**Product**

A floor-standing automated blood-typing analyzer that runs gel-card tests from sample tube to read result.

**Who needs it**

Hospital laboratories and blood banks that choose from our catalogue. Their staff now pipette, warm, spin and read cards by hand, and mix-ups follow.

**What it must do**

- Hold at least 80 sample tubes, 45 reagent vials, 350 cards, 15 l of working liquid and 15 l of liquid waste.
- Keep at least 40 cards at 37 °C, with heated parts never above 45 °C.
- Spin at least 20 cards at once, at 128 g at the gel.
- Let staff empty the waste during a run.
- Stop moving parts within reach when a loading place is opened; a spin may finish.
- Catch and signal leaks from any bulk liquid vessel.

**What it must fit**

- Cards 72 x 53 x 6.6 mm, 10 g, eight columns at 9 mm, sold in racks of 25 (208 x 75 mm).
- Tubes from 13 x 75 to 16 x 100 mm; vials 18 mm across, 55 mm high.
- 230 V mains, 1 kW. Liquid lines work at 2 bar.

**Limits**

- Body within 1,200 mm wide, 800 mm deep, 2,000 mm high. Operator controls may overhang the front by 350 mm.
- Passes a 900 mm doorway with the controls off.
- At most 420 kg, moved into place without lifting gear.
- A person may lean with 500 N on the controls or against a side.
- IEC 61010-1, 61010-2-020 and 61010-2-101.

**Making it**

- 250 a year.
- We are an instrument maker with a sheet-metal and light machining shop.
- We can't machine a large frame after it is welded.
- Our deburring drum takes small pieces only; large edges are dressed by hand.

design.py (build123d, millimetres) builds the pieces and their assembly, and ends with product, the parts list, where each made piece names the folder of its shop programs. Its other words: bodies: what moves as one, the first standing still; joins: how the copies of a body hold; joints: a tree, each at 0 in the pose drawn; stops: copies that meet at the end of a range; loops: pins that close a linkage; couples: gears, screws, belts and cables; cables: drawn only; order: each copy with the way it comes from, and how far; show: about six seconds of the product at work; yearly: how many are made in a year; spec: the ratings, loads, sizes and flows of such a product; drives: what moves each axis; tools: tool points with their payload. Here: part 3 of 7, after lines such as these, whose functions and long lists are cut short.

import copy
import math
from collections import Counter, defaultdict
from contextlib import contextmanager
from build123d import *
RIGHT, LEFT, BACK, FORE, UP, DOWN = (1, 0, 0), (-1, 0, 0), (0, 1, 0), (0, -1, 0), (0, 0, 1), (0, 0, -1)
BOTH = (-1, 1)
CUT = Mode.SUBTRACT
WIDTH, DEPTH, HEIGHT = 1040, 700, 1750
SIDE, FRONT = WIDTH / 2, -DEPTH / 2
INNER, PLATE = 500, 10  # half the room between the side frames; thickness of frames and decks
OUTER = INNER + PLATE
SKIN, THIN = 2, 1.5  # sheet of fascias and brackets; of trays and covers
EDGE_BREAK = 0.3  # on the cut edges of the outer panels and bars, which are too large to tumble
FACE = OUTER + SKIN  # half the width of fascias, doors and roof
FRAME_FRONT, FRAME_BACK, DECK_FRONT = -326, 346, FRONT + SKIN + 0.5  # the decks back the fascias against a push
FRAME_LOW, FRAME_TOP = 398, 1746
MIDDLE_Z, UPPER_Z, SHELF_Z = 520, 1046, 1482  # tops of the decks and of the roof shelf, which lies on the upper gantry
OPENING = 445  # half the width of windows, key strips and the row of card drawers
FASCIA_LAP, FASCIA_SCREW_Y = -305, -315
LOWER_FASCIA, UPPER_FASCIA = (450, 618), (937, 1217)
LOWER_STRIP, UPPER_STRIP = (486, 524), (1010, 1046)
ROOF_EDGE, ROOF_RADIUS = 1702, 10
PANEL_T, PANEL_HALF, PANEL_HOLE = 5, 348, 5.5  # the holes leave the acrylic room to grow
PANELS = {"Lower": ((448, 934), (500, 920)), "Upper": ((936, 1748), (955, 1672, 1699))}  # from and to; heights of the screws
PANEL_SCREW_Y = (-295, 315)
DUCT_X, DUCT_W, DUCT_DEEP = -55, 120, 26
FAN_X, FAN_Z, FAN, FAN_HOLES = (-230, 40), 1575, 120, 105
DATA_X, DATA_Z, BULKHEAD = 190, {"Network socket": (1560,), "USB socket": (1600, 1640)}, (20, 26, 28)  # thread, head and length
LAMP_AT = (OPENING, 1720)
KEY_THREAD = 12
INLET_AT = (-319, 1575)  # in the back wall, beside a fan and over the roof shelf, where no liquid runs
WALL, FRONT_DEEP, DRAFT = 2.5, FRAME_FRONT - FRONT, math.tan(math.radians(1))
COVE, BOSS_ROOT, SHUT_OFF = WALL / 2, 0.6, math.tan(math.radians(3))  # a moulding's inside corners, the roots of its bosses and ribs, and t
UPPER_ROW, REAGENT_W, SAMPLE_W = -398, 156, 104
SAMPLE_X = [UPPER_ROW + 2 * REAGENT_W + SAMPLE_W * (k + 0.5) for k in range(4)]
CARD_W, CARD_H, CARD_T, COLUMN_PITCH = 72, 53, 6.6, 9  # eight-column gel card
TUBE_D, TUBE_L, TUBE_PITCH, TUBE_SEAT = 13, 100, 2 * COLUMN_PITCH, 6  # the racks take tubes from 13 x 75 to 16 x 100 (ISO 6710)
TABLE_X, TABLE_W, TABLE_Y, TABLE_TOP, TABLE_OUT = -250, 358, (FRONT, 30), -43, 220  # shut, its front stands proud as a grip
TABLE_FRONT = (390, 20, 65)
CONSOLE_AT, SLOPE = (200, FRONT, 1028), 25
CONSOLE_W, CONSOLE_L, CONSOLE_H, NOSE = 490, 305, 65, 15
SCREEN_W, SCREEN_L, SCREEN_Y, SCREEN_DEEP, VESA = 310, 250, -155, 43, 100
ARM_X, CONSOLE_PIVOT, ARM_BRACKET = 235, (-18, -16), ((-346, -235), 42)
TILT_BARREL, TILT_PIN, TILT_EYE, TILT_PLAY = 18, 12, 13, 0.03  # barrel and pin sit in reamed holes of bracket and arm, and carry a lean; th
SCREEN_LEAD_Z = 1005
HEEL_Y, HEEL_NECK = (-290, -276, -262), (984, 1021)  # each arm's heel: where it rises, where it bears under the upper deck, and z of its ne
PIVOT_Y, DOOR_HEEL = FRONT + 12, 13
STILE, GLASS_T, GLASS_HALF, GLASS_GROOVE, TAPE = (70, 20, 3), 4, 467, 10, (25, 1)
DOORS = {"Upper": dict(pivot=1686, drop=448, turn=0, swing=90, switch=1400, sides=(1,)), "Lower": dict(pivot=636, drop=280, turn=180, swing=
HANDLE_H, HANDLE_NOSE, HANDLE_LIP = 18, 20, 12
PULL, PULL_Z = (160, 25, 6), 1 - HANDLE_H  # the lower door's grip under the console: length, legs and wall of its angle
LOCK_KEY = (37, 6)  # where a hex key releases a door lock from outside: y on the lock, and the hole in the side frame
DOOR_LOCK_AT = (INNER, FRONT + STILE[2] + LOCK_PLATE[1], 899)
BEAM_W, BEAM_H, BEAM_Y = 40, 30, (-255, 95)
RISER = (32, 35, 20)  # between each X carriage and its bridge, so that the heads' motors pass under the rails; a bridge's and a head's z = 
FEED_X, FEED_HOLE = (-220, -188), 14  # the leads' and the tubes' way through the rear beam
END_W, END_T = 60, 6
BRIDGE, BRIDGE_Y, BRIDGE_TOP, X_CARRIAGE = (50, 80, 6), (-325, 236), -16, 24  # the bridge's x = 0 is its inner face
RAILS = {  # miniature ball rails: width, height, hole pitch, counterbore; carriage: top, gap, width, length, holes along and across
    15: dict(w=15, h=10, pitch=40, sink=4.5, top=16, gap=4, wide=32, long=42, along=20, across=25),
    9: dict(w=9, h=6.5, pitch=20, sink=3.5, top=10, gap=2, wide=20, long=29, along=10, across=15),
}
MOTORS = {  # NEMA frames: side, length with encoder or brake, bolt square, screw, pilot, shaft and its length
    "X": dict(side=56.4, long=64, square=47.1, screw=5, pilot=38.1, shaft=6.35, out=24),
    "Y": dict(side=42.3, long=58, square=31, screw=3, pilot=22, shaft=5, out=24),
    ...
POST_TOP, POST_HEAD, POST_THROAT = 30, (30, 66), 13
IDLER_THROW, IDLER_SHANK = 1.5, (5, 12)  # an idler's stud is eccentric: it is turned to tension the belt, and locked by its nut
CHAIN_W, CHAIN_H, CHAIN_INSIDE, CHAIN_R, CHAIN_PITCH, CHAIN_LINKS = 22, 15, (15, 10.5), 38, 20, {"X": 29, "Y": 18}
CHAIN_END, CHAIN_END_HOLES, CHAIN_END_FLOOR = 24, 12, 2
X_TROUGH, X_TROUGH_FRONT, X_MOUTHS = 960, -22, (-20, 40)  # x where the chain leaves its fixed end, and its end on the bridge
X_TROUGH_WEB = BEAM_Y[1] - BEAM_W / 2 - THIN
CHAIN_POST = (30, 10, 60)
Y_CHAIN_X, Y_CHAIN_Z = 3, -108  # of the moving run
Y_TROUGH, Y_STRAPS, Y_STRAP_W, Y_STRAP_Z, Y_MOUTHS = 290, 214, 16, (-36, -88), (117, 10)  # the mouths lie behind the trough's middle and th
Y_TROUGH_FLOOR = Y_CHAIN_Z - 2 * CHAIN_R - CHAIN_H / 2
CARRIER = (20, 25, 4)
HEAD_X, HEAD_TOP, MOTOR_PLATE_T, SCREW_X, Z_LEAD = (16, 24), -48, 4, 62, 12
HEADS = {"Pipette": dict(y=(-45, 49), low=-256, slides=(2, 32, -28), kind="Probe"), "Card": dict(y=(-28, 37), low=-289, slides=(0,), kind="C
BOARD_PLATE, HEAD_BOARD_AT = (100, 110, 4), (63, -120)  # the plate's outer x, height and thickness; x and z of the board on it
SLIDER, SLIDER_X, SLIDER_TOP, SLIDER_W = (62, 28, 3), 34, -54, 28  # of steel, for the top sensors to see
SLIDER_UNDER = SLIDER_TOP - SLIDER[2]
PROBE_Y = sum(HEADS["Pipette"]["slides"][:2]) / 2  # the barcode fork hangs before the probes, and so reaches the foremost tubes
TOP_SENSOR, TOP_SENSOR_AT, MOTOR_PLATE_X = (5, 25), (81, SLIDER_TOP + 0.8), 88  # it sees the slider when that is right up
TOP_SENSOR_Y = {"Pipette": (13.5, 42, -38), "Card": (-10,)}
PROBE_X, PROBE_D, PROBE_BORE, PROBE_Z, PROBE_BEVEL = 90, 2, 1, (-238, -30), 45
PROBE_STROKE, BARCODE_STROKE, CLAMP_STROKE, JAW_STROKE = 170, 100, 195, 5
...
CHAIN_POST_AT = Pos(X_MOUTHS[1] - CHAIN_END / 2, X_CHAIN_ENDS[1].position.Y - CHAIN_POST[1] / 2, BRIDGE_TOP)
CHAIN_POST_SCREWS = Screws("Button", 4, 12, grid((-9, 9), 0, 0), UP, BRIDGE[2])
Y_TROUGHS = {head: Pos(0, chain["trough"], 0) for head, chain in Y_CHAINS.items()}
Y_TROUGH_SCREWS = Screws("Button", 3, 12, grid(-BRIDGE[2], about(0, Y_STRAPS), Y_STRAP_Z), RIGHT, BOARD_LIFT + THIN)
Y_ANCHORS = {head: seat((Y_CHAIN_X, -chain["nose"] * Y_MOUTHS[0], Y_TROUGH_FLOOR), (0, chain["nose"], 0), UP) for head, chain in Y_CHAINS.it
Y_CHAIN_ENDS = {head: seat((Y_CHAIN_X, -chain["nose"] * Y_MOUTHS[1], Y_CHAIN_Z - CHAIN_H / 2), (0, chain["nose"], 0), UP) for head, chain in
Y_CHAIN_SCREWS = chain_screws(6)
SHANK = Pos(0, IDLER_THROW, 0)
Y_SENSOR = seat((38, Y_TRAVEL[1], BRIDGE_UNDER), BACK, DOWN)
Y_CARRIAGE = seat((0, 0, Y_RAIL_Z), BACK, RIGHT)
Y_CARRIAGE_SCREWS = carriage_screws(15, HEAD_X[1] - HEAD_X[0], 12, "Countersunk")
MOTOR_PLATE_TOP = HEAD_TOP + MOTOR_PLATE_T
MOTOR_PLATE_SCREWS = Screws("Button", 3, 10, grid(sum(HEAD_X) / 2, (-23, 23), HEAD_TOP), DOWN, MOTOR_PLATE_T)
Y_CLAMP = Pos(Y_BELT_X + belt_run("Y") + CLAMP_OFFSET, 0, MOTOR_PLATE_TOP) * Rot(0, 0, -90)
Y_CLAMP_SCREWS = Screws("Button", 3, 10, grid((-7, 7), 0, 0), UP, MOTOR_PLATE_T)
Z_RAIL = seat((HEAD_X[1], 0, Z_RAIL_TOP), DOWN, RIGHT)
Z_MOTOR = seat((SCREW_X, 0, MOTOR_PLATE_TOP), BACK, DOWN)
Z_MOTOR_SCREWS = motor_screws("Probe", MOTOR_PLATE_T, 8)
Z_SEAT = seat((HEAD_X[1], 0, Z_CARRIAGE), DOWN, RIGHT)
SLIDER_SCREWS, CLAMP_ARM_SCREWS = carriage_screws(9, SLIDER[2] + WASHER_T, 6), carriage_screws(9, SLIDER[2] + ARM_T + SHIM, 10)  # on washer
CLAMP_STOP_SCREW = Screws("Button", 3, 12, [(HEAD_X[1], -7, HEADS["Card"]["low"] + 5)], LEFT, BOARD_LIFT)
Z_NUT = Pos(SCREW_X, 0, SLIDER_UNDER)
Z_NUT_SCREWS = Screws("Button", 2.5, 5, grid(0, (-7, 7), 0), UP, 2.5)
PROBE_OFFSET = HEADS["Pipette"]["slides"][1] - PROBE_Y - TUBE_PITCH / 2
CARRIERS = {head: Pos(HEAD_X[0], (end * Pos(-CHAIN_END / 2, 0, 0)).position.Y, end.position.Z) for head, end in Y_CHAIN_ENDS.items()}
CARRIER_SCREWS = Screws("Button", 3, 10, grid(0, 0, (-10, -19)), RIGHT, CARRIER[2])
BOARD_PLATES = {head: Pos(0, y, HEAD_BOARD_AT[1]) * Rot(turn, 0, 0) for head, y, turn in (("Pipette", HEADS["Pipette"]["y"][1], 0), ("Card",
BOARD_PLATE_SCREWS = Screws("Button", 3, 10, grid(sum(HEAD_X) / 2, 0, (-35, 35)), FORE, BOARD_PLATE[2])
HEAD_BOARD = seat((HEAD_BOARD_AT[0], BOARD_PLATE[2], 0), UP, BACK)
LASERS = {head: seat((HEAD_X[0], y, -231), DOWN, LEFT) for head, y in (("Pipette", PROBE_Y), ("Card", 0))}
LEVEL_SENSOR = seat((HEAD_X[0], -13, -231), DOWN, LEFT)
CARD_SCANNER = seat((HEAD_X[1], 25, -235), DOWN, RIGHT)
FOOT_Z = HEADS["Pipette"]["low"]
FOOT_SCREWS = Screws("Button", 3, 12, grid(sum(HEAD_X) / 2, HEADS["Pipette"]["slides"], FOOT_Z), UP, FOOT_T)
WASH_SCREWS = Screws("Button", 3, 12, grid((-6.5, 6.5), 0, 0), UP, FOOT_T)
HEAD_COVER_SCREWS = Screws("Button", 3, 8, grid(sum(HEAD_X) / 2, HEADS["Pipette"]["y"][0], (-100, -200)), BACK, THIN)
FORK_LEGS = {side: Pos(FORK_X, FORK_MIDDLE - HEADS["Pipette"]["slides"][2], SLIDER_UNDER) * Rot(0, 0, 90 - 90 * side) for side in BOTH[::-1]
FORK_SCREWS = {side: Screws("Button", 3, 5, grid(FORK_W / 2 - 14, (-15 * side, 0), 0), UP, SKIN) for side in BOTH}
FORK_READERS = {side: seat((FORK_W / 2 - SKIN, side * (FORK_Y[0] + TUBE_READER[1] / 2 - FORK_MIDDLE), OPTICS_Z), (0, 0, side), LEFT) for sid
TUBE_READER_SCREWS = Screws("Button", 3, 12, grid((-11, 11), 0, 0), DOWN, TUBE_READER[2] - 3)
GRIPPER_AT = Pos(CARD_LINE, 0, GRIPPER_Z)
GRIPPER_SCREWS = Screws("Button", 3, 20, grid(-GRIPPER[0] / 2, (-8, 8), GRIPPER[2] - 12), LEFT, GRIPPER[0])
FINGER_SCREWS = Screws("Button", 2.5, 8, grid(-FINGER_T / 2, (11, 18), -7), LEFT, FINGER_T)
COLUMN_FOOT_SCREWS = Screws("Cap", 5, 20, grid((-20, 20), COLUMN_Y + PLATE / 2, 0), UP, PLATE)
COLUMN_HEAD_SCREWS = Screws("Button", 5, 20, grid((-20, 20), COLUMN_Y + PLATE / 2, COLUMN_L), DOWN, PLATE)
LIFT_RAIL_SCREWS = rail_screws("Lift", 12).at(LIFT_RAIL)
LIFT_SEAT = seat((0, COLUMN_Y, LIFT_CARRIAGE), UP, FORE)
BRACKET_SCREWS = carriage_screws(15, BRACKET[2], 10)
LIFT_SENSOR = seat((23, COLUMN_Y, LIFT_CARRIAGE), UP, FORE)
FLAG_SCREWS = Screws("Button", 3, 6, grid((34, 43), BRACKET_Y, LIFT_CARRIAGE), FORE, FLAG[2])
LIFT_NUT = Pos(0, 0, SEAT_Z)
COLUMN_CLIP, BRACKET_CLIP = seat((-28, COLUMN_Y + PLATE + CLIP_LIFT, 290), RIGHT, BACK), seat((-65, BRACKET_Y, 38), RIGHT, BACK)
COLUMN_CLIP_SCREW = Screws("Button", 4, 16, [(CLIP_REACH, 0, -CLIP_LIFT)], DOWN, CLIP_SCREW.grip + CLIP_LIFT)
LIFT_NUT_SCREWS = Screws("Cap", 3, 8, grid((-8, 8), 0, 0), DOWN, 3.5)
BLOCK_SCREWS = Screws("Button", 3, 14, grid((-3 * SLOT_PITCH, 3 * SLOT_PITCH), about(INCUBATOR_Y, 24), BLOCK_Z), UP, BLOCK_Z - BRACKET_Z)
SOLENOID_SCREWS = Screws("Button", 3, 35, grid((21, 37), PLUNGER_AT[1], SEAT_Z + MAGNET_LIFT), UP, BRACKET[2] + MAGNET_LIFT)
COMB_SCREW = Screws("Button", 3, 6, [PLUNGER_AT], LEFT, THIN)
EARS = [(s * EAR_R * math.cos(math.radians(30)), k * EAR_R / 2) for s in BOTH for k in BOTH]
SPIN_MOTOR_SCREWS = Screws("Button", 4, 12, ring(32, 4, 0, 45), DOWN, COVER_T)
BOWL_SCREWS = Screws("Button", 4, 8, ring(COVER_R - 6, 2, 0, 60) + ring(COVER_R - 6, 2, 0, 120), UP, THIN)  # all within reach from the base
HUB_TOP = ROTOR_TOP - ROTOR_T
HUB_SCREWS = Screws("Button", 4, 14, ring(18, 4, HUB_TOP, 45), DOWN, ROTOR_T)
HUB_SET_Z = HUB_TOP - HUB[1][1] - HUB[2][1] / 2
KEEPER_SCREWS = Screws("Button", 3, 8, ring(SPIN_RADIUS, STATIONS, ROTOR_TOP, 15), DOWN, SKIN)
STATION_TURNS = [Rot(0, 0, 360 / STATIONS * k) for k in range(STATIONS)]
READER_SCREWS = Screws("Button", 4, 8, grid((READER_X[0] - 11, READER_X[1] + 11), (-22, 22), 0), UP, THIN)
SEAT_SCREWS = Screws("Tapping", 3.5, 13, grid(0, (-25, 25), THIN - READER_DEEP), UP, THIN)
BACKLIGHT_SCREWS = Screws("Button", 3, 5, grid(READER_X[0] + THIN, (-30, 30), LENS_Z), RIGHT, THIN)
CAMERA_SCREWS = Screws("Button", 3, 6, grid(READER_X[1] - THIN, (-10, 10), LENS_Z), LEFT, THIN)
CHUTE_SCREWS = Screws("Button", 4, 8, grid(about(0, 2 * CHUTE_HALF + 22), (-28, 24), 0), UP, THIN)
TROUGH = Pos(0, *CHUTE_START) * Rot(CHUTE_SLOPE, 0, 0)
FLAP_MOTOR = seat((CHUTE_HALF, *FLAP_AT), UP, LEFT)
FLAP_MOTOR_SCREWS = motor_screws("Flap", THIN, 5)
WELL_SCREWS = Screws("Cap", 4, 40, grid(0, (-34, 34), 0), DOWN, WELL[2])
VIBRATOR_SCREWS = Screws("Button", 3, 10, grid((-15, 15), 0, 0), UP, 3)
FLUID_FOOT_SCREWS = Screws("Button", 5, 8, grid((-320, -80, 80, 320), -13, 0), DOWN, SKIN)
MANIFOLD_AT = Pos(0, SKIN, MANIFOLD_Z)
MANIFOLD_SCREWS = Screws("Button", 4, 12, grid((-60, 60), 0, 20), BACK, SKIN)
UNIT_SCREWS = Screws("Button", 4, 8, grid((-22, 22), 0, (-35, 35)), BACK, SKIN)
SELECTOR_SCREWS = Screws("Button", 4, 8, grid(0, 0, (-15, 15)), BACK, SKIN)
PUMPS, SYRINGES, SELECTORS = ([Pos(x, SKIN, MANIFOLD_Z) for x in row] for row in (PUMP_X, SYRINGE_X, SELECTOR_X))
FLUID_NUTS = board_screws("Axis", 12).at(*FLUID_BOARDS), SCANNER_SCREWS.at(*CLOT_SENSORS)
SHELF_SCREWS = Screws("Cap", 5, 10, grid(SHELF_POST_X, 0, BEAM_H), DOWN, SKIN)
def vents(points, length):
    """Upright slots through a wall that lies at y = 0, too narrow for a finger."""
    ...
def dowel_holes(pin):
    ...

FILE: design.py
def make_back_wall(edge=EDGE_BREAK):
    with BuildPart() as wall:
        prism("y", (0, THIN), rounded((-OUTER, OUTER), (2, FRAME_TOP - FRAME_LOW), 2))
        clear(*[row.within(BACK_WALL) for row in (BACK_SCREWS.both_sides(), DUCT_SCREWS, FAN_SCREWS.at(*FANS), INLET_SCREWS, BOND_SCREW)])
        prism("y", (0, THIN), rounded(about(INLET_AT[0], 28), about(INLET_AT[1] - FRAME_LOW, 48), 2), CUT)  # IEC C14 inlet with switch and fuse
        vents(grid([x + 11 * k for x in FAN_X for k in range(-4, 5)], 0, FAN_Z - FRAME_LOW), 92)
        vents(grid([230 + 12 * k for k in range(16)], 0, FAN_Z - FRAME_LOW), 120)
        rod(BULKHEAD[0] + 0.4, grid(DATA_X, 0, [z - FRAME_LOW for row in DATA_Z.values() for z in row]), BACK, THIN, CUT)
        break_edges(wall, THIN, edge)
    return wall.part


def make_cable_duct():
    home, half = Pos(DUCT_X, FRAME_BACK, UPPER_Z), DUCT_W / 2
    with BuildPart() as duct:
        folded("z", (4, SHELF_Z - UPPER_Z - 6), [(-half - 18, -THIN), (-half, -THIN), (-half, -DUCT_DEEP), (half, -DUCT_DEEP), (half, -THIN), (half + 18, -THIN)], THIN)
        prism("y", (-DUCT_DEEP, THIN - DUCT_DEEP), rounded((-40, 40), (-10, 36), 5), CUT)  # the leads leave here
        prism("y", (-DUCT_DEEP, THIN - DUCT_DEEP), rounded((-40, 40), (380, 440), 5), CUT)
        clinch(DUCT_SCREWS.within(home), through=THIN)
    return duct.part


def make_roof(edge=EDGE_BREAK):
    low, start = ROOF_EDGE - HEIGHT, FRONT + ROOF_RADIUS + 1
    with BuildPart() as roof:
        folded("y", (start, FRAME_BACK + THIN), [(FACE, -34), (FACE, 0), (-FACE, 0), (-FACE, -34)], SKIN)
        folded("x", inset((-FACE, FACE), relief(SKIN)), [(0, 0), (FRONT, 0, ROOF_RADIUS - SKIN), (FRONT, low)], SKIN)
        block((-FACE, FACE), (FRONT, FRONT + SKIN), (low, -ROOF_RADIUS - 1))
        break_edges(roof, SKIN, edge)
        clear(ROOF_SCREWS.both_sides().within(Pos(0, 0, HEIGHT)))
        rod(KEY_THREAD + 0.3, [(LAMP_AT[0], FRONT, LAMP_AT[1] - HEIGHT)], BACK, SKIN, CUT)
    return roof.part


def side_panel(name):
    low, high = PANELS[name][0]
    with BuildPart() as panel:
        prism("x", (0, PANEL_T), rounded((-PANEL_HALF, PANEL_HALF), (0, high - low), 3))
        rod(PANEL_HOLE, grid(0, PANEL_SCREW_Y, [z - low for z in PANELS[name][1]]), RIGHT, PANEL_T, CUT)
        if name == "Lower":
            rod(LOCK_KEY[1] + 2, [(0, DOOR_LOCK_AT[1] + LOCK_KEY[0], DOOR_LOCK_AT[2] - low)], RIGHT, PANEL_T, CUT)  # for the door lock's key
    return panel.part


def make_lower_side_panel():
    return side_panel("Lower")


def make_upper_side_panel():
    return side_panel("Upper")


def fascia(name, edge, span, openings, keys, leads=()):
    """A face with a flange round each side frame; its origin is the middle of its lower edge."""
    lap, (low, high) = FASCIA_LAP - FRONT, span
    with BuildPart() as face:
        folded("z", (0, high - low), [(-FACE, lap), (-FACE, 0), (FACE, 0), (FACE, lap)], SKIN)
        for x, z in openings:
            prism("y", (0, SKIN), rounded(x, (z[0] - low, z[1] - low), 1), CUT)
        break_edges(face, SKIN, edge)
        rod(KEY_THREAD + 0.3, [(x, 0, z - low) for x, z in keys], BACK, SKIN, CUT)
        for x, z in leads:
            rod(LEAD_HOLE, [(x, 0, z - low)], BACK, SKIN, CUT)
        clear(FASCIA_SCREWS[name].both_sides().within(Pos(0, FRONT, low)))
    return face.part


def make_lower_fascia(edge=EDGE_BREAK):
    return fascia("Lower", edge, LOWER_FASCIA, [(about(0, 2 * OPENING + 1), (LOWER_STRIP[1], 700))], LOWER_KEYS)


def make_upper_fascia(edge=EDGE_BREAK):
    drawers = (UPPER_ROW - 1, SAMPLE_X[-1] + SAMPLE_W / 2 + 1), (UPPER_Z + 2, 1300)
    table = about(TABLE_X, TABLE_FRONT[0] + 4), (900, UPPER_Z + TABLE_TOP + 4)
    hinges = [(sorted(CONSOLE_AT[0] + s * x for x in (TILT_X - 18, ARM_X + 7)), (970, CONSOLE_AT[2] - 2)) for s in BOTH]
    return fascia("Upper", edge, UPPER_FASCIA, [drawers, table, *hinges], [*UPPER_KEYS, *POWER_KEYS], [(CONSOLE_AT[0], SCREEN_LEAD_Z)])

def key_strip(edge, span, keys, cut_back=None):
    with BuildPart() as strip:
        prism("y", (-THIN, 0), rounded((-OPENING, OPENING), (0, span[1] - span[0]), 1))
        if cut_back:
            prism("y", (-THIN, 0), rounded((cut_back[0], WIDTH), (-10, cut_back[1] - span[0]), 1), CUT)
        break_edges(strip, THIN, edge)
        rod(KEY_THREAD + 0.3, [(x, 0, z - span[0]) for x, z in keys], FORE, THIN, CUT)
    return strip.part


def make_lower_key_strip(edge=EDGE_BREAK):
    return key_strip(edge, LOWER_STRIP, LOWER_KEYS)


def make_upper_key_strip(edge=EDGE_BREAK):
    return key_strip(edge, UPPER_STRIP, UPPER_KEYS, (CONSOLE_AT[0] - CONSOLE_W / 2 - 1, CONSOLE_AT[2] + 1))


def stile_place(name):
    return Pos(FACE, FRONT - PIVOT_Y, (DOOR_HEEL - DOORS[name]["drop"]) / 2)


def stile(name):
    """Drilled for the hinge at both ends, so that it serves either side."""
    holes = LEAF_SCREWS.within(stile_place(name))
    with BuildPart() as bar:
        prism("z", about(0, DOOR_HEEL + DOORS[name]["drop"]), angle((0, -STILE[0]), (0, STILE[1]), STILE[2]))
        clear(holes, holes.at(Rot(180, 0, 0) * Pos(0, 2 * (FRONT - PIVOT_Y), 0)))
    return bar.part


def make_upper_stile():
    return stile("Upper")


def make_lower_stile():
    return stile("Lower")


def window(name):
    with BuildPart() as pane:
        prism("y", (0, GLASS_T), rounded((-GLASS_HALF, GLASS_HALF), (-DOORS[name]["drop"] - GLASS_GROOVE, DOOR_HEEL - 1), 2))
    return pane.part


def make_upper_window():
    return window("Upper")


def make_lower_window():
    return window("Lower")


def door_rail_section(nose):
    """An extrusion with a groove for the pane, and a nose that the fingers hook under; y from the door's face, z from the stiles' ends."""
    groove, low = (STILE[2], STILE[2] + GLASS_T + 2 * TAPE[1]), -HANDLE_H
    face = [(2 - nose, 0), (-nose, -2), (-nose, 1 - HANDLE_LIP), (1 - nose, -HANDLE_LIP), (3 - nose, -HANDLE_LIP), (3 - nose, -3), (0, -3), (0, low)] if nose else [(0, 0), (0, low)]
    return [*face, (13, low), (13, 0), (groove[1], 0), (groove[1], -GLASS_GROOVE), (groove[0], -GLASS_GROOVE), (groove[0], 0)]


def make_door_handle(edge=EDGE_BREAK):
    with BuildPart() as handle:
        prism("x", (-FACE, FACE), door_rail_section(HANDLE_NOSE))
        break_ends(handle, edge)
    return handle.part


def make_door_rail():
    with BuildPart() as rail:
        prism("x", (-FACE, FACE), door_rail_section(0))
        clear(PULL_SCREWS.at(PULL_AT))
    return rail.part


def make_door_pull():
    long, leg, wall = PULL
    with BuildPart() as pull:
        prism("x", about(0, long), angle((-leg, 0), (0, leg), wall))
        tap(PULL_SCREWS)
    return pull.part


def console_end(z):
    """The y at which the console ends at that depth under its top: clear of the fascia, whether it slopes or is tilted up level."""
    return z * math.tan(math.radians(SLOPE - 5)) - 9


def make_console_shell(edge=EDGE_BREAK):
    half, low, bend = CONSOLE_W / 2, SKIN - CONSOLE_H, 2 * SKIN
    with BuildPart() as shell:
        folded("y", (-CONSOLE_L, console_end(-bend - 1)), [(half, -bend - 1), (half, 0), (-half, 0), (-half, -bend - 1)], SKIN)
        for s in BOTH:
            cheek = [(-CONSOLE_L, -bend - 1), (console_end(-bend - 1), -bend - 1), (console_end(low), low + bend + 1), (-CONSOLE_L, low + bend + 1)]
            prism("x", (s * half, s * (half - SKIN)), cheek)
            folded("y", (-CONSOLE_L, console_end(low)), [(s * (half - 22), low), (s * half, low), (s * half, low + bend + 1)][::s], SKIN)
        prism("z", (-SKIN, 0), rounded(about(0, SCREEN_W - 12), about(SCREEN_Y, SCREEN_L - 12), 3), CUT)
        break_edges(shell, SKIN, edge)
        clear(CONSOLE_SCREWS.at(*ARMS))
    return shell.part


def make_console_bottom(edge=EDGE_BREAK):
    low, half = -CONSOLE_H, CONSOLE_W / 2
    with BuildPart() as bottom:
        block((-half, half), (relief(SKIN) - CONSOLE_L, console_end(low)), (low, low + SKIN))
        folded("x", about(0, CONSOLE_W - 56), [(-CONSOLE_L, low + 36), (-CONSOLE_L, low), (30 - CONSOLE_L, low)], SKIN)
        break_edges(bottom, SKIN, edge)
        clear(CONSOLE_SCREWS.at(*ARMS), NOSE_SCREWS, VESA_SCREWS)
    return bottom.part


def make_console_nose():
    with BuildPart() as nose:
        prism("x", about(0, CONSOLE_W), rounded((-NOSE, 0), (-CONSOLE_H, 0), 2))
        break_ends(nose, EDGE_BREAK)
        tap(NOSE_SCREWS.within(Pos(0, -CONSOLE_L, 0)))
    return nose.part


def make_console_arm():
    """A blade that fills the console's height and takes the leaf of a friction hinge. Its heel bears under the upper deck, and takes a lean on the console."""
    top, low, nose = -SKIN - 0.5, 2 * SKIN - CONSOLE_H, 3 - CONSOLE_L
    (rise, start, end), (under, over), deck_z = HEEL_Y, HEEL_NECK, UPPER_Z - PLATE
    heel = [(FRONT - 8, under), (FRAME_FRONT, under), (end, over - 2), (end, deck_z), (start, deck_z), (rise, over)]
    heel = [tuple((CONSOLE.inverse() * Pos(0, y, z)).position)[1:] for y, z in heel]
    with BuildPart() as arm:
        prism("x", about(0, PLATE), [(nose, top, 2), (nose, low, 2), (console_end(low) - 2, low, 2), *[(*corner, 2) for corner in heel], (console_end(top) - 2, top, 2)])
        tap(CONSOLE_SCREWS)
        clear(TILT_LEAF_SCREWS.within(ARMS[1]))
        rod(TILT_PIN, [(-PLATE / 2, *CONSOLE_PIVOT)], RIGHT, PLATE, CUT)
    return arm.part


def make_console_bracket():
    """Hangs under the upper deck and reaches through the fascia; the barrel of a friction hinge sits in its eye."""
    ((front, back), deep), (_, y, z) = ARM_BRACKET, (ARM_BRACKETS[1].inverse() * TILT).position
    top, low, nose = z + TILT_EYE, z - TILT_EYE - 2, y - TILT_EYE
    with BuildPart() as bracket:
        prism("x", about(0, PLATE), [(back, 0, 1), (front, 0, 1), (front, top, 2), (nose, top, TILT_EYE), (nose, low, TILT_EYE - 1), (front, low, 3), (front + 4, -deep, 3), (back, -deep, 1)])
        rod(TILT_BARREL, [(-PLATE / 2, y, z)], RIGHT, PLATE, CUT)
        clear(ARM_SCREWS)
        tap(TILT_SCREWS.within(ARM_BRACKETS[1]), through=PLATE)
    return bracket.part


# ---------------------------------------------------------------- made pieces: gantries and heads

def make_cross_beam():
    with BuildPart() as beam:
        block((-INNER, INNER), about(0, BEAM_W), (0, BEAM_H))
        tap(BEAM_SCREWS.both_sides(), X_RAIL_SCREWS, BUFFER_SCREW.at(*BUFFERS), END_SCREWS, SHELF_SCREWS, TROUGH_SCREWS, X_ANCHOR_SCREWS.within(BEAMS[1]))
        rod(FEED_HOLE, grid(FEED_X, -BEAM_W / 2, BEAM_H / 2), BACK, BEAM_W, CUT)
        dowel_holes(BEAM_DOWEL)
    return beam.part


def end_plate(side):
    """Joins the two beams at one end; its origin is on the gantry's datum."""
    prism("z", (BEAM_H, BEAM_H + END_T), rounded(sorted((side * INNER, side * (INNER - END_W))), (BEAM_Y[0] - BEAM_W / 2, BEAM_Y[1] + BEAM_W / 2), 2))
    clear(END_SCREWS.at(*BEAMS))


def make_motor_end_plate():
    with BuildPart() as plate:
        end_plate(1)
        rod(MOTORS["X"]["pilot"] + 0.3, [X_MOTOR.position], DOWN, END_T, CUT)
        tap(X_MOTOR_SCREWS.at(X_MOTOR), through=END_T)
    return plate.part


def make_idler_end_plate():
    with BuildPart() as plate:
        end_plate(-1)
        rod(IDLER_SHANK[0] + 0.1, [(X_IDLER * SHANK).position], UP, END_T, CUT)
        tap(SENSOR_SCREWS.at(X_SENSOR), through=END_T)
    return plate.part


def make_chain_trough():
    """Screwed to the rear beam's face, between the bridge and the end plates; both runs of the X drag chain lie on its floor."""
    web, top = X_TROUGH_WEB, BEAM_H - 4
    with BuildPart() as trough:
        folded("x", about(0, X_TROUGH), [(web, top), (web, THIN), (X_TROUGH_FRONT, THIN), (X_TROUGH_FRONT, -10)], THIN)
        prism("y", (web, web + THIN), rounded(inset(FEED_X, -12), (relief(THIN) + 3, 2 * top), 2), CUT)  # the lines come in here
        clear(TROUGH_SCREWS.at(BEAMS[1]))
        rod(CLEARANCE[3], [p.position for p in X_ANCHOR_SCREWS.places], FORE, THIN, CUT)
    return trough.part


def make_y_trough():
    """Hangs by two straps beside the bridge; the fixed run of the Y drag chain lies on its floor. Drilled at both ends, so that it serves either bridge."""
    wall, floor, rim = -BRIDGE[2] - BOARD_LIFT - THIN, Y_TROUGH_FLOOR - THIN, Y_TROUGH_FLOOR + 20
    with BuildPart() as trough:
        folded("y", about(0, Y_TROUGH), [(wall, rim), (wall, floor), (Y_CHAIN_X + CHAIN_W / 2, floor)], THIN)
        for y in about(0, Y_STRAPS):
            (front, back), top = about(y, Y_STRAP_W), Y_STRAP_Z[0] + 6
            prism("x", (wall, wall + THIN), [(front, rim), (back, rim), (back, top, 3), (front, top, 3)])
        clear(Y_TROUGH_SCREWS)
        clinch(Y_CHAIN_SCREWS.at(*Y_ANCHORS.values()), through=THIN)
    return trough.part


def make_riser():
    w, l, h = RISER
    with BuildPart() as riser:
        block(about(0, w), about(0, l), (RAILS[15]["top"], RAILS[15]["top"] + h))
        clear(X_CARRIAGE_SCREWS)
    return riser.part


def make_chain_post():
    """Stands on the bridge, and takes the moving end of the X drag chain."""
    w, t, h = CHAIN_POST
    with BuildPart() as post:
        block(about(0, w), about(0, t), (0, h))
        tap(CHAIN_POST_SCREWS)
        tap(X_CHAIN_SCREWS.within(CHAIN_POST_AT), through=t)
    return post.part


def make_chain_carrier():
    """On the back of a head; the moving end of the Y drag chain lies on it."""
    reach, high, wall = CARRIER
    with BuildPart() as carrier:
        prism("y", about(0, CHAIN_END), angle((0, -reach), (0, -high), wall))
        clear(CARRIER_SCREWS)
        tap(Y_CHAIN_SCREWS.at(Y_CHAIN_ENDS["Card"]).within(CARRIERS["Card"]), through=wall)
    return carrier.part


def make_board_plate():
    reach, high, t = BOARD_PLATE
    with BuildPart() as plate:
        prism("y", (0, t), rounded((HEAD_X[0], reach), about(0, high), 3))
        prism("y", (0, t), rounded(about(HEAD_BOARD_AT[0], 44), about(0, high - 34), 6), CUT)
        clear(BOARD_PLATE_SCREWS)
        tap(board_screws("Axis", 12).at(HEAD_BOARD), through=t)
    return plate.part


def make_bridge():
    w, h, wall = BRIDGE
    with BuildPart() as bridge:
        prism("y", BRIDGE_Y, angle((-wall, w - wall), (BRIDGE_TOP, BRIDGE_TOP - h), wall))
        clear(X_CARRIAGE_SCREWS.at(*X_CARRIAGES), POST_SCREWS, CHAIN_POST_SCREWS.at(CHAIN_POST_AT), Y_MOTOR_SCREWS.at(Y_MOTOR))
        tap(Y_RAIL_SCREWS, SENSOR_SCREWS.at(Y_SENSOR), Y_TROUGH_SCREWS.at(*Y_TROUGHS.values()), through=wall)
        rod(MOTORS["Y"]["pilot"] + 0.25, [Y_MOTOR.position], DOWN, wall, CUT)
        rod(IDLER_SHANK[0] + 0.1, [(Y_IDLER * SHANK).position], UP, wall, CUT)
    return bridge.part


def make_belt_post():
    with BuildPart() as post:
        prism("y", about(X_POST_Y, PLATE), [(6, BRIDGE_TOP), (42, BRIDGE_TOP), (42, POST_THROAT, 3), (POST_HEAD[1], POST_THROAT), (POST_HEAD[1], POST_TOP), (POST_HEAD[0], POST_TOP), (6, 0)])
        tap(POST_SCREWS, X_CLAMP_SCREWS.at(X_CLAMP))
    return post.part


def lanes(head):
    return [Pos(0, y, 0) for y in HEADS[head]["slides"]]


def top_sensor(head, lane):
    """The face of the home sensor of the slide in that lane."""
    x, z = TOP_SENSOR_AT
    return x, TOP_SENSOR_Y[head][HEADS[head]["slides"].index(lane)], z


def head_plate(head, through_face, into_edge=()):
    sizes = HEADS[head]
    with BuildPart() as plate:
        block(HEAD_X, sizes["y"], (sizes["low"], HEAD_TOP))
        clear(Y_CARRIAGE_SCREWS.at(Y_CARRIAGE))
        rails = rail_screws(sizes["kind"], 8).at(Z_RAIL).at(*lanes(head))
        tap(rails, CARRIER_SCREWS.at(CARRIERS[head]), SCANNER_SCREWS.at(LASERS[head]), *through_face, through=HEAD_X[1] - HEAD_X[0])
        tap(MOTOR_PLATE_SCREWS, BOARD_PLATE_SCREWS.at(BOARD_PLATES[head]), *into_edge)
    return plate.part


def make_pipette_head_plate():
    return head_plate("Pipette", [SCANNER_SCREWS.at(LEVEL_SENSOR)], [FOOT_SCREWS, HEAD_COVER_SCREWS])


def make_card_head_plate():
    return head_plate("Card", [SCANNER_SCREWS.at(CARD_SCANNER), CLAMP_STOP_SCREW])


def motor_plate(head):
    with BuildPart() as plate:
        prism("z", (HEAD_TOP, MOTOR_PLATE_TOP), rounded((HEAD_X[0], MOTOR_PLATE_X), inset(HEADS[head]["y"], -2), 2))
        if head == "Pipette":
            rod(11, grid(PROBE_X, about(PROBE_Y, TUBE_PITCH), HEAD_TOP), UP, MOTOR_PLATE_T, CUT)  # the probes' fittings rise here
        rod(CLEARANCE[TOP_SENSOR[0]], [(*top_sensor(head, y)[:2], HEAD_TOP) for y in HEADS[head]["slides"]], UP, MOTOR_PLATE_T, CUT)
        rod(MOTORS["Probe"]["pilot"] + 0.3, grid(SCREW_X, HEADS[head]["slides"], HEAD_TOP), UP, MOTOR_PLATE_T, CUT)
        clear(MOTOR_PLATE_SCREWS, Y_CLAMP_SCREWS.at(Y_CLAMP), Z_MOTOR_SCREWS.at(Z_MOTOR).at(*lanes(head)))
    return plate.part


def make_pipette_motor_plate():
    return motor_plate("Pipette")


def make_card_motor_plate():
    return motor_plate("Card")


def slider(reach):
    """A bent bracket that joins a carriage to its lead screw's nut."""
    folded("y", about(0, SLIDER_W), [(SLIDER_X + reach, SLIDER_TOP), (SLIDER_X, SLIDER_TOP), (SLIDER_X, SLIDER_TOP - SLIDER[1])], SLIDER[2])
    clear(SLIDER_SCREWS.at(Z_SEAT))
    rod(7, [Z_NUT.position], UP, SLIDER[2], CUT)
    tap(Z_NUT_SCREWS.at(Z_NUT), through=SLIDER[2])


def make_slider():
    with BuildPart() as part:
        slider(SLIDER[0])
        rod(FITTINGS["Probe"][0], [(PROBE_X, -PROBE_OFFSET, SLIDER_TOP)], DOWN, SLIDER[2], CUT)
    return part.part


def make_front_slider():
    """Carries the front probe; the barcode fork passes its notch."""
    notch_x, notch_y = FORK_X - FORK_W / 2 - 2, FORK_Y[1] + 1 - HEADS["Pipette"]["slides"][0]
    with BuildPart() as part:
        slider(SLIDER[0])
        prism("z", (SLIDER_UNDER, SLIDER_TOP), rounded((notch_x, 2 * FORK_X), (-SLIDER_W, notch_y), 1), CUT)
        rod(FITTINGS["Probe"][0], [(PROBE_X, PROBE_OFFSET, SLIDER_TOP)], DOWN, SLIDER[2], CUT)
    return part.part


def make_barcode_slider():
    with BuildPart() as part:
        slider(FORK_REACH)
        tap(*[FORK_SCREWS[side].at(leg) for side, leg in FORK_LEGS.items()], through=SLIDER[2])
    return part.part


def make_fork_leg():
    """Its holes are there both ways round, so that it serves either side."""
    wide = FORK_Y[1] - FORK_Y[0]
    with BuildPart() as leg:
        folded("y", about(0, wide), [(FORK_W / 2, -FORK_L), (FORK_W / 2, 0), (4, 0)], SKIN)
        prism("x", (FORK_W / 2 - SKIN, FORK_W / 2), rounded(about(0, wide - 20), (OPTICS_Z + PRISM[1] / 2 + 8, -20), 6), CUT)
        clear(*FORK_SCREWS.values())
        clinch(TUBE_READER_SCREWS.at(*FORK_READERS.values()), through=SKIN)
    return leg.part


def make_probe():
    """Bevelled, to pierce the cards' foil."""
    top, rise = PROBE_Z[1] - PROBE_Z[0], PROBE_D * math.tan(math.radians(PROBE_BEVEL))
    with BuildPart() as probe:
        rod(PROBE_D, [(0, 0, top)], DOWN, top + rise)
        rod(PROBE_BORE, [(0, 0, top)], DOWN, top + rise, CUT)
        prism("y", (-PROBE_D, PROBE_D), [(-PROBE_D, -rise), (PROBE_D, -rise), (PROBE_D, rise)], CUT)
    return probe.part


def make_head_foot():
    """Acetal: it steadies the lead screws' tips and carries the wash block. The barcode fork goes down past its notch."""
    (front, back), left, right = HEADS["Pipette"]["y"], HEAD_X[0] - 2, PROBE_X + WASH_BLOCK[0][1]
    notch_x, notch_y = FORK_X - FORK_W / 2 - 3, PROBE_Y - WASH_BLOCK[1] / 2
    with BuildPart() as foot:
        prism("z", (-FOOT_T, 0), [(left, front, 3), (notch_x, front, 3), (notch_x, notch_y, 1), (right, notch_y, 3), (right, back, 3), (left, back, 3)])
        rod(6.3, grid(SCREW_X, HEADS["Pipette"]["slides"], 0), DOWN, FOOT_T, CUT)
        rod(PROBE_D + 2.2, grid(PROBE_X, about(PROBE_Y, TUBE_PITCH), 0), DOWN, FOOT_T, CUT)
        clear(FOOT_SCREWS.within(Pos(0, 0, FOOT_Z)), WASH_SCREWS.at(Pos(PROBE_X, PROBE_Y, 0)))
    return foot.part


def make_wash_block():
    """Each probe has a bore of its own, with its own inlet and outlet, and parks with its tip above both.
    The bore is sealed at the top, so the outlet's suction draws air up it, which carries off the inlet's liquid."""
    x, l, h = WASH_BLOCK
    bores = about(0, TUBE_PITCH)
    with BuildPart() as wash:
        block(x, about(0, l), (0, h))
        rod(PROBE_D + 0.6, grid(0, bores, 0), UP, h, CUT)
        rod(PROBE_SEAL[0], grid(0, bores, h), DOWN, PROBE_SEAL[1], CUT)
        with Locations(*[facing(p, DOWN) for p in grid(0, bores, h - PROBE_SEAL[1])]):
            Cone(PROBE_SEAL[0] / 2, 0, 0.3 * PROBE_SEAL[0], align=STANDING, mode=CUT)  # the drill's point
        rod(4.2, grid(x[1], bores, WASH_PORTS), LEFT, x[1] + 2, CUT)
        ports("Tube", grid(x[1], bores, WASH_PORTS), LEFT)
        tap(WASH_SCREWS)
    return wash.part


def make_head_cover():
    front, side = HEADS["Pipette"]["y"][0] - THIN, FORK_X + FORK_W / 2 + 5
    with BuildPart() as cover:
        folded("z", (FOOT_Z + 2, HEAD_TOP - 3), [(HEAD_X[0] - 1, front), (side, front), (side, 43)], THIN)
        clear(HEAD_COVER_SCREWS)
    return cover.part


def make_clamp_arm():
    x = SLIDER_X + SLIDER[2]
    with BuildPart() as arm:
        prism("x", (x, x + ARM_T), rounded(about(0, SLIDER_W), (GRIPPER_Z + 4, SLIDER_UNDER - SLIDER[2]), 2))
        clear(CLAMP_ARM_SCREWS.at(Z_SEAT))
        tap(GRIPPER_SCREWS.at(GRIPPER_AT), through=ARM_T)
    return arm.part


def make_finger():
    tip, face = FINGERTIP - GRIPPER_Z, CARD_W / 2 + JAW_STROKE - FINGER_PAST
    with BuildPart() as finger:
        prism("x", about(0, FINGER_T), [(6.5, -2), (6.5, -12), (face, -12, 2), (face, tip + 2), (face + 1, tip), (face + 3.5, tip), (face + 3.5, -2, 4)])
        clear(FINGER_SCREWS)
    return finger.part


# ---------------------------------------------------------------- made pieces: lifts

def make_lift_column():
    with BuildPart() as column:
        block(about(0, COLUMN_W), (COLUMN_Y, COLUMN_Y + PLATE), (0, COLUMN_L))
        tap(COLUMN_FOOT_SCREWS, COLUMN_HEAD_SCREWS)
        tap(LIFT_RAIL_SCREWS, SENSOR_SCREWS.at(LIFT_SENSOR), COLUMN_CLIP_SCREW.at(COLUMN_CLIP), through=PLATE)
    return column.part


def make_lift_bracket():
    reach, high, wall = BRACKET
    with BuildPart() as bracket:
        prism("x", about(0, BRACKET_W), angle((BRACKET_Y, BRACKET_Y - reach), (BRACKET_Z, BRACKET_Z + high), wall))
        clear(BRACKET_SCREWS.at(LIFT_SEAT), BLOCK_SCREWS, SOLENOID_SCREWS)
        rod(10.5, [LIFT_NUT.position], DOWN, wall, CUT)
        rod(LEAD_HOLE, [(0, INCUBATOR_Y + HEATER_LEAD_Y, SEAT_Z)], DOWN, wall, CUT)
        tap(LIFT_NUT_SCREWS.at(LIFT_NUT), CLIP_SCREW.at(BRACKET_CLIP), FLAG_SCREWS, through=wall)
    return bracket.part


def make_sensor_flag():
    x, high, t = FLAG
    with BuildPart() as flag:
        prism("y", (BRACKET_Y, BRACKET_Y + t), rounded(x, about(LIFT_CARRIAGE, high), 1.5))
        clear(FLAG_SCREWS)
    return flag.part


SLOT_X = [SLOT_PITCH * (k - (SLOTS - 1) / 2) for k in range(SLOTS)]
JACKET = BLOCK[0] + 2 * JACKET_WALL + 1, BLOCK[1] + 2 * JACKET_WALL + 1


def make_incubator_block():
    w, l, h = BLOCK
    with BuildPart() as heat:
        block(about(0, w), about(0, l), (0, h))
        flank = [(SLOT_W / 2, h - SLOT_DEEP), (SLOT_W / 2, h - SLOT_LEAD), (SLOT_W / 2 + SLOT_LEAD, h)]
        with Locations(*grid(SLOT_X, 0, 0)):
            prism("y", about(0, l), flank + [(-x, z) for x, z in flank[::-1]], CUT)
        tap(BLOCK_SCREWS.within(Pos(0, INCUBATOR_Y, BLOCK_Z)))
    return heat.part


def make_incubator_jacket():
    grow = 2 * JACKET_H * DRAFT
    w, l = (size + grow for size in JACKET)
    with BuildPart() as jacket:
        drafted(w, l, (JACKET_H, 0), JACKET_CORNER + WALL, end=JACKET_COVE + WALL)
        drafted(w - 2 * WALL, l - 2 * WALL, (JACKET_H, JACKET_WALL), JACKET_CORNER, CUT, end=JACKET_COVE)
        clear(BLOCK_SCREWS.within(Pos(0, INCUBATOR_Y, SEAT_Z)))
        rod(7, [(0, HEATER_LEAD_Y, 0)], UP, JACKET_WALL, CUT)
    return jacket.part

def make_card_comb():
    """When the magnet pulls, a springy tooth presses each card against the side of its slot."""
    x, y, z = PLUNGER_AT[0] + THIN, PLUNGER_AT[1] - INCUBATOR_Y, PLUNGER_AT[2] - SEAT_Z - JACKET_H - 0.2
    nose, root = CARD_T - SLOT_W / 2 - TOOTH_BEND + COMB_STROKE, -BLOCK[1] / 2
    flank, tip = nose + TOOTH_NOSE, root + TOOTH_L
    with BuildPart() as comb:
        prism("z", (0, THIN), rounded((-JACKET[0] / 2, JACKET[0] / 2 + COMB_STROKE), about(0, JACKET[1] + 2), 3))
        block((10, 40), (JACKET[1] / 2 - 1, y + 7), (0, THIN))
        folded("y", (y - 7, y + 7), [(x, z - 6), (x, THIN), (30, THIN)], THIN)
        prism("z", (0, THIN), rounded((SLOT_X[0] - SLOT_W / 2 - SLOT_LEAD, SLOT_X[-1] + flank + 2 * TOOTH_W + 0.5), about(0, BLOCK[1]), 1), CUT)
        with Locations(*grid(SLOT_X, 0, 0)):
            prism("z", (0, THIN), [(flank, root), (flank + TOOTH_W, root), (flank + TOOTH_W, tip), (nose, tip), (nose, tip - 3), (flank, tip - 6)])
        clear(COMB_SCREW.within(COMB))
    return comb.part


COMB = Pos(0, INCUBATOR_Y, SEAT_Z + JACKET_H + 0.2)


# ---------------------------------------------------------------- made pieces: centrifuges, reader, chute

def make_centrifuge_cover():
    """Turned over for the right centrifuge, so that both leads come up toward the middle."""
    with BuildPart() as cover:
        rod(2 * COVER_R, [(0, 0, 0)], UP, COVER_T)
        rod(30, [(x, y, 0) for x, y in EARS], UP, COVER_T)
        prism("z", (0, COVER_T), rounded(about(0, WINDOW_W), about(SPIN_RADIUS, WINDOW_L), 5), CUT)
        rod(LEAD_HOLE, [(*SPIN_LEAD, 0)], UP, COVER_T, CUT)
        rod(DAMPER_NECK, [(x, y, 0) for x, y in EARS], UP, COVER_T, CUT)
        clear(SPIN_MOTOR_SCREWS)
        tap(BOWL_SCREWS, through=COVER_T)
    return cover.part


def make_centrifuge_bowl():
    with BuildPart() as bowl:
        with BuildSketch(Plane.XZ) as wall:
            inside = [(0, THIN - BOWL_DEEP), (BOWL_R, THIN - BOWL_DEEP), (BOWL_R, 0), (COVER_R, 0)]
            outside = [(COVER_R, -THIN), (BOWL_R + THIN, -THIN), (BOWL_R + THIN, -BOWL_DEEP), (0, -BOWL_DEEP)]
            Polygon(*inside, *outside, align=None)
            for corner, radius in zip((*inside[1:3], *outside[1:3]), (BOWL_ROUND, BOWL_LIP, BOWL_LIP - THIN, BOWL_ROUND + THIN)):
                fillet(wall.vertices().sort_by_distance((*corner, 0))[0], radius)
        revolve(axis=Axis.Z)
        rod(BOWL_DRAIN, [(0, 0, -BOWL_DEEP)], UP, THIN, CUT)
        clear(BOWL_SCREWS)
    return bowl.part


def rotor_disc(t, bore):
    rod(2 * ROTOR_R, [(0, 0, 0)], DOWN, t)
    rod(bore, [(0, 0, 0)], DOWN, t, CUT)
    with Locations(*STATION_TURNS):
        prism("z", (-t, 0), rounded((ROTOR_ROOT, ROTOR_R + 10), about(0, ROTOR_SLOT), 1), CUT)


def rotor_blank(bore):
    rotor_disc(ROTOR_T, bore)
    with Locations(*STATION_TURNS):
        prism("z", (-ROTOR_T, 0), rounded((SPIN_RADIUS + LUG_X[0] - 6, SPIN_RADIUS + LUG_X[1] + 0.8), about(0, 2 * LUG_OUT + 1.6), 1), CUT)  # the holders' lugs go in here


def make_rotor():
    home = Pos(0, 0, ROTOR_TOP)
    with BuildPart() as rotor:
        rotor_blank(ROTOR_BORE)
        with Locations(*STATION_TURNS):
            prism("z", (-GROOVE, 0), rounded(about(SPIN_RADIUS, GROOVE), about(0, GROOVE_L), GROOVE_ROUND), CUT)
        clear(HUB_SCREWS.within(home))
        tap(KEEPER_SCREWS.within(home), through=ROTOR_T)
    return rotor.part


def make_rotor_keeper():
    """Shuts the grooves over the holders' trunnions."""
    with BuildPart() as keeper:
        rotor_disc(SKIN, 60)
        clear(KEEPER_SCREWS.within(Pos(0, 0, ROTOR_TOP + SKIN)))
    return keeper.part


def make_rotor_hub():
    with BuildPart() as hub:
        z = HUB[0][1]
        for d, length in HUB:
            rod(d, [(0, 0, z)], DOWN, length)
            z -= length
        chamfer(hub.edges().group_by(Axis.Z)[-1] + hub.edges().group_by(Axis.Z)[0], 0.5)
        rod(HUB_BORE, [(0, 0, HUB[0][1])], DOWN, HUB[0][1] - z, CUT)
        rod(4, [(0, 0, HUB_SET_Z - HUB_TOP)], RIGHT, HUB[2][0], CUT)
        tap(HUB_SCREWS.within(Pos(0, 0, HUB_TOP)), through=HUB[1][1])
    return hub.part


def lug_pads(half):
    """From the lugs up to the trunnions' height, that far to each side, and widening on the way."""
    grow = -LUG_Z[1] * SHUT_OFF
    prism("y", (-half, half), [(LUG_X[0], LUG_Z[1]), (LUG_X[1], LUG_Z[1]), (LUG_X[1] + grow, 0), (LUG_X[0] - grow, 0)])


def make_card_holder():
    """A pocket that hangs by its trunnions and swings out as the rotor gathers speed, until its lugs stop it."""
    l, w, deep = POCKET
    with BuildPart() as holder:
        for z, end in ((3, 0), (-deep - POCKET_WALL, POCKET_COVE + POCKET_WALL)):
            drafted(l + 2 * POCKET_WALL, w + 2 * POCKET_WALL, (0, z), POCKET_CORNER + POCKET_WALL, end=end)
        rod(TRUNNION, [(0, -TRUNNION_OUT, 0)], BACK, 2 * TRUNNION_OUT)
        block(LUG_X, (-LUG_OUT, LUG_OUT), LUG_Z)
        lug_pads(w / 2 + POCKET_WALL)
        drafted(l + 0.2, w + 0.2, (3, -deep), POCKET_CORNER, CUT, end=POCKET_COVE)
    return holder.part


def d_bore(axis, span):
    """A hole along the axis for a shaft of 5, whose flat looks up."""
    with BuildPart() as hole:
        with BuildSketch(section(axis, min(span))) as bore:
            Circle(2.5)
            with Locations((0, 3)):
                Rectangle(6, 2, mode=CUT)
        extrude(bore.sketch, abs(span[1] - span[0]), dir=AXES[axis][2])
    add(hole.part, mode=CUT)


def make_shutter():
    """Lies over a centrifuge's window, and stands up only while a card goes in or out."""
    low, half = 0.5 - SHUTTER_Z, SHUTTER_MAGNET[2] - 2
    x = about(SHUTTER_ARM, WINDOW_W + 2 * SHUTTER_LAP - 2)
    with BuildPart() as shutter:
        prism("z", (low, low + 2.5), rounded(x, about(0, WINDOW_L + 2 * SHUTTER_LAP - 2), 4))
        prism("y", (-half, half), [(0, -3), (x[0], low), (x[0] + 8, low), (0, 3)])
        rod(12, [(0, -half, 0)], BACK, 2 * half)
        rod(8, [(0, 0, 0)], UP, 14)
        d_bore("y", (-half, half))
        rod(2.9, [(0, 0, 2)], UP, 12, CUT)  # pilot for the screw that bears on the shaft's flat
    return shutter.part


def make_reader_housing():
    (left, right), low = READER_X, -READER_DEEP
    with BuildPart() as housing:
        folded("y", inset((-READER_HALF, READER_HALF), relief(THIN)), [(left - 19, -THIN), (left, -THIN), (left, low), (right, low), (right, -THIN), (right + 19, -THIN)], THIN)
        folded("x", inset(READER_X, relief(THIN)), [(-READER_HALF, -1), (-READER_HALF, low), (READER_HALF, low), (READER_HALF, -1)], THIN)
        clear(READER_SCREWS, SEAT_SCREWS, BACKLIGHT_SCREWS, CAMERA_SCREWS)
        rod(LEAD_HOLE, [(READER_LEAD_X, READER_HALF, LENS_Z)], FORE, THIN, CUT)
    return housing.part


def make_card_seat():
    (w, l, h), (slot_w, slot_l, deep), (flare, lead) = SEAT, SEAT_SLOT, SEAT_LEAD
    with BuildPart() as card_seat:
        prism("z", (0, h), rounded(about(0, w), about(0, l), 2))
        block(about(0, slot_w), about(0, slot_l), (h - deep, h), CUT)
        for z, grow in ((h - lead, 0), (h, 2 * flare)):
            with BuildSketch(Plane.XY.offset(z)):
                Rectangle(slot_w + grow, slot_l + grow)
        loft(mode=CUT)
        prism("x", about(0, w), rounded(about(0, SEAT_VIEW), (SEAT_SILL, 2 * h), 2), CUT)
        rod(2.9, [(0, p.position.Y, 0) for p in SEAT_SCREWS.places], UP, 13, CUT)
    return card_seat.part


def chute_cheek(side, half):
    """A side wall from the trough's bend up to a lip under the deck."""
    top = -relief(THIN)
    start, end = (tuple((TROUGH * Pos(0, y, relief(THIN))).position)[1:] for y in (0, -CHUTE_RUN))
    prism("x", (side * half, side * (half - THIN)), [start, (36, top), (CHUTE_FRONT, top), (CHUTE_FRONT, -140), end])
    folded("y", (-38, 34), [(side * half, top), (side * half, -THIN), (side * (CHUTE_HALF + 19), -THIN)][::side], THIN)
    clear(CHUTE_SCREWS)


def make_chute():
    """A sloping trough with its right cheek, and a low rim to which the left one is welded."""
    with BuildPart() as chute:
        with Locations(TROUGH):
            folded("y", (-CHUTE_RUN, 0), [(-CHUTE_HALF, 10), (-CHUTE_HALF, 0), (CHUTE_HALF, 0), (CHUTE_HALF, relief(THIN))], THIN)
        chute_cheek(1, CHUTE_HALF)
        clear(FLAP_MOTOR_SCREWS.at(FLAP_MOTOR))
        rod(MOTORS["Flap"]["pilot"] + 0.3, [FLAP_MOTOR.position], LEFT, THIN, CUT)
    return chute.part


def make_chute_cheek():
    with BuildPart() as cheek:
        chute_cheek(-1, CHUTE_HALF + THIN)
    return cheek.part


def make_waste_flap():
    """Holds used cards in the chute while the waste drawer is out."""
    with BuildPart() as flap:
        rod(12, [(-19, 0, 0)], RIGHT, 36)
        rod(8, [(FLAP_SET_X, 0, 0)], UP, 14)
        prism("x", (-19, 17), [(0, 0), (0, 27 - FLAP_L), (8, -FLAP_L), (5, -FLAP_L - 1), (-3, 27 - FLAP_L), (-3, 0)])
        d_bore("x", (0, 17))
        rod(2.9, [(FLAP_SET_X, 0, 2)], UP, 12, CUT)  # pilot for the screw that bears on the shaft's flat
    return flap.part


# ---------------------------------------------------------------- made pieces: dilution well, fluids, boards

def make_dilution_well():
    """Two cups, each with an inlet near its rim, a spillway over that, and in its floor a narrow drain that ends at its own valve."""
    (w, l, h), (inlet, drain), (bore, x) = WELL, WELL_PORTS, CUP_DRAIN
    cups = about(0, TUBE_PITCH)
    with BuildPart() as well:
        block(about(0, w), about(0, l), (0, h))
        rod(CUP[0], grid(0, cups, h), DOWN, CUP[1], CUT)
        for y in cups:
            block((-w / 2, 0), about(y, SPILLWAY[0]), (h - SPILLWAY[1], h), CUT)
        for s, z, deep in ((-1, inlet, w / 2 - 1.5), (1, drain, w / 2 - x + bore / 2)):
            rod(4.2, grid(s * w / 2, cups, z), (-s, 0, 0), deep, CUT)
            ports("Tube", grid(s * w / 2, cups, z), (-s, 0, 0))
        rod(bore, grid(x, cups, drain), UP, h - CUP[1], CUT)
        clear(WELL_SCREWS)
        tap(VIBRATOR_SCREWS)
    return well.part


def make_fluid_panel():
    with BuildPart() as panel:
        folded("x", (-FLUID_HALF, FLUID_HALF), [(-22, 0), (SKIN, 0), (SKIN, FLUID_H)], SKIN)
        clear(FLUID_FOOT_SCREWS, MANIFOLD_SCREWS.at(MANIFOLD_AT), UNIT_SCREWS.at(*PUMPS, *SYRINGES), SELECTOR_SCREWS.at(*SELECTORS))
        clinch(*FLUID_NUTS, through=SKIN)
    return panel.part


def drip_basin(sizes, wall, size, skin=DRIP_T):
    """The tray's outside, or its inside one wall further in, under a plate of that size."""
    w, l, h = sizes
    under = h - skin + wall
    with BuildPart() as basin:
        with BuildSketch(Plane.XY.offset(under)):
            RectangleRounded(w - 2 * (DRIP_RIM + wall), l - 2 * (DRIP_RIM + wall), 14 - wall)
        extrude(amount=wall - under, taper=5)
        fillet(basin.edges().group_by(Axis.Z)[0], 5 - wall)
        block(about(0, size[0]), about(0, size[1]), (under, under + size[2]))
        fillet(basin.faces().filter_by(Axis.Z).sort_by(Axis.Z)[1].inner_wires()[0].edges(), 2 + wall)
    return basin.part


def make_drip_tray():
    """One skin without a seam, under the pumps, the valves and their joints."""
    with BuildPart() as tray:
        add(drip_basin(DRIP, 0, (*DRIP[:2], DRIP_T)))
        add(drip_basin(DRIP, DRIP_T, (*DRIP[:2], DRIP_T)), mode=CUT)
    return tray.part


def make_well_basin():
    """Under the dilution well, its spillways and its joints; the well's rubber mounts seal their holes in it."""
    with BuildPart() as tray:
        add(drip_basin(BASIN, 0, (*BASIN[:2], BASIN_T), BASIN_T))
        add(drip_basin(BASIN, BASIN_T, (*BASIN[:2], BASIN_T), BASIN_T), mode=CUT)
        rod(CLEARANCE[4], [(WELL_AT[0] - BASIN_AT[0], WELL_AT[1] - BASIN_AT[1] + p.position.Y, 0) for p in WELL_SCREWS.places], UP, BASIN_T, CUT)
    return tray.part
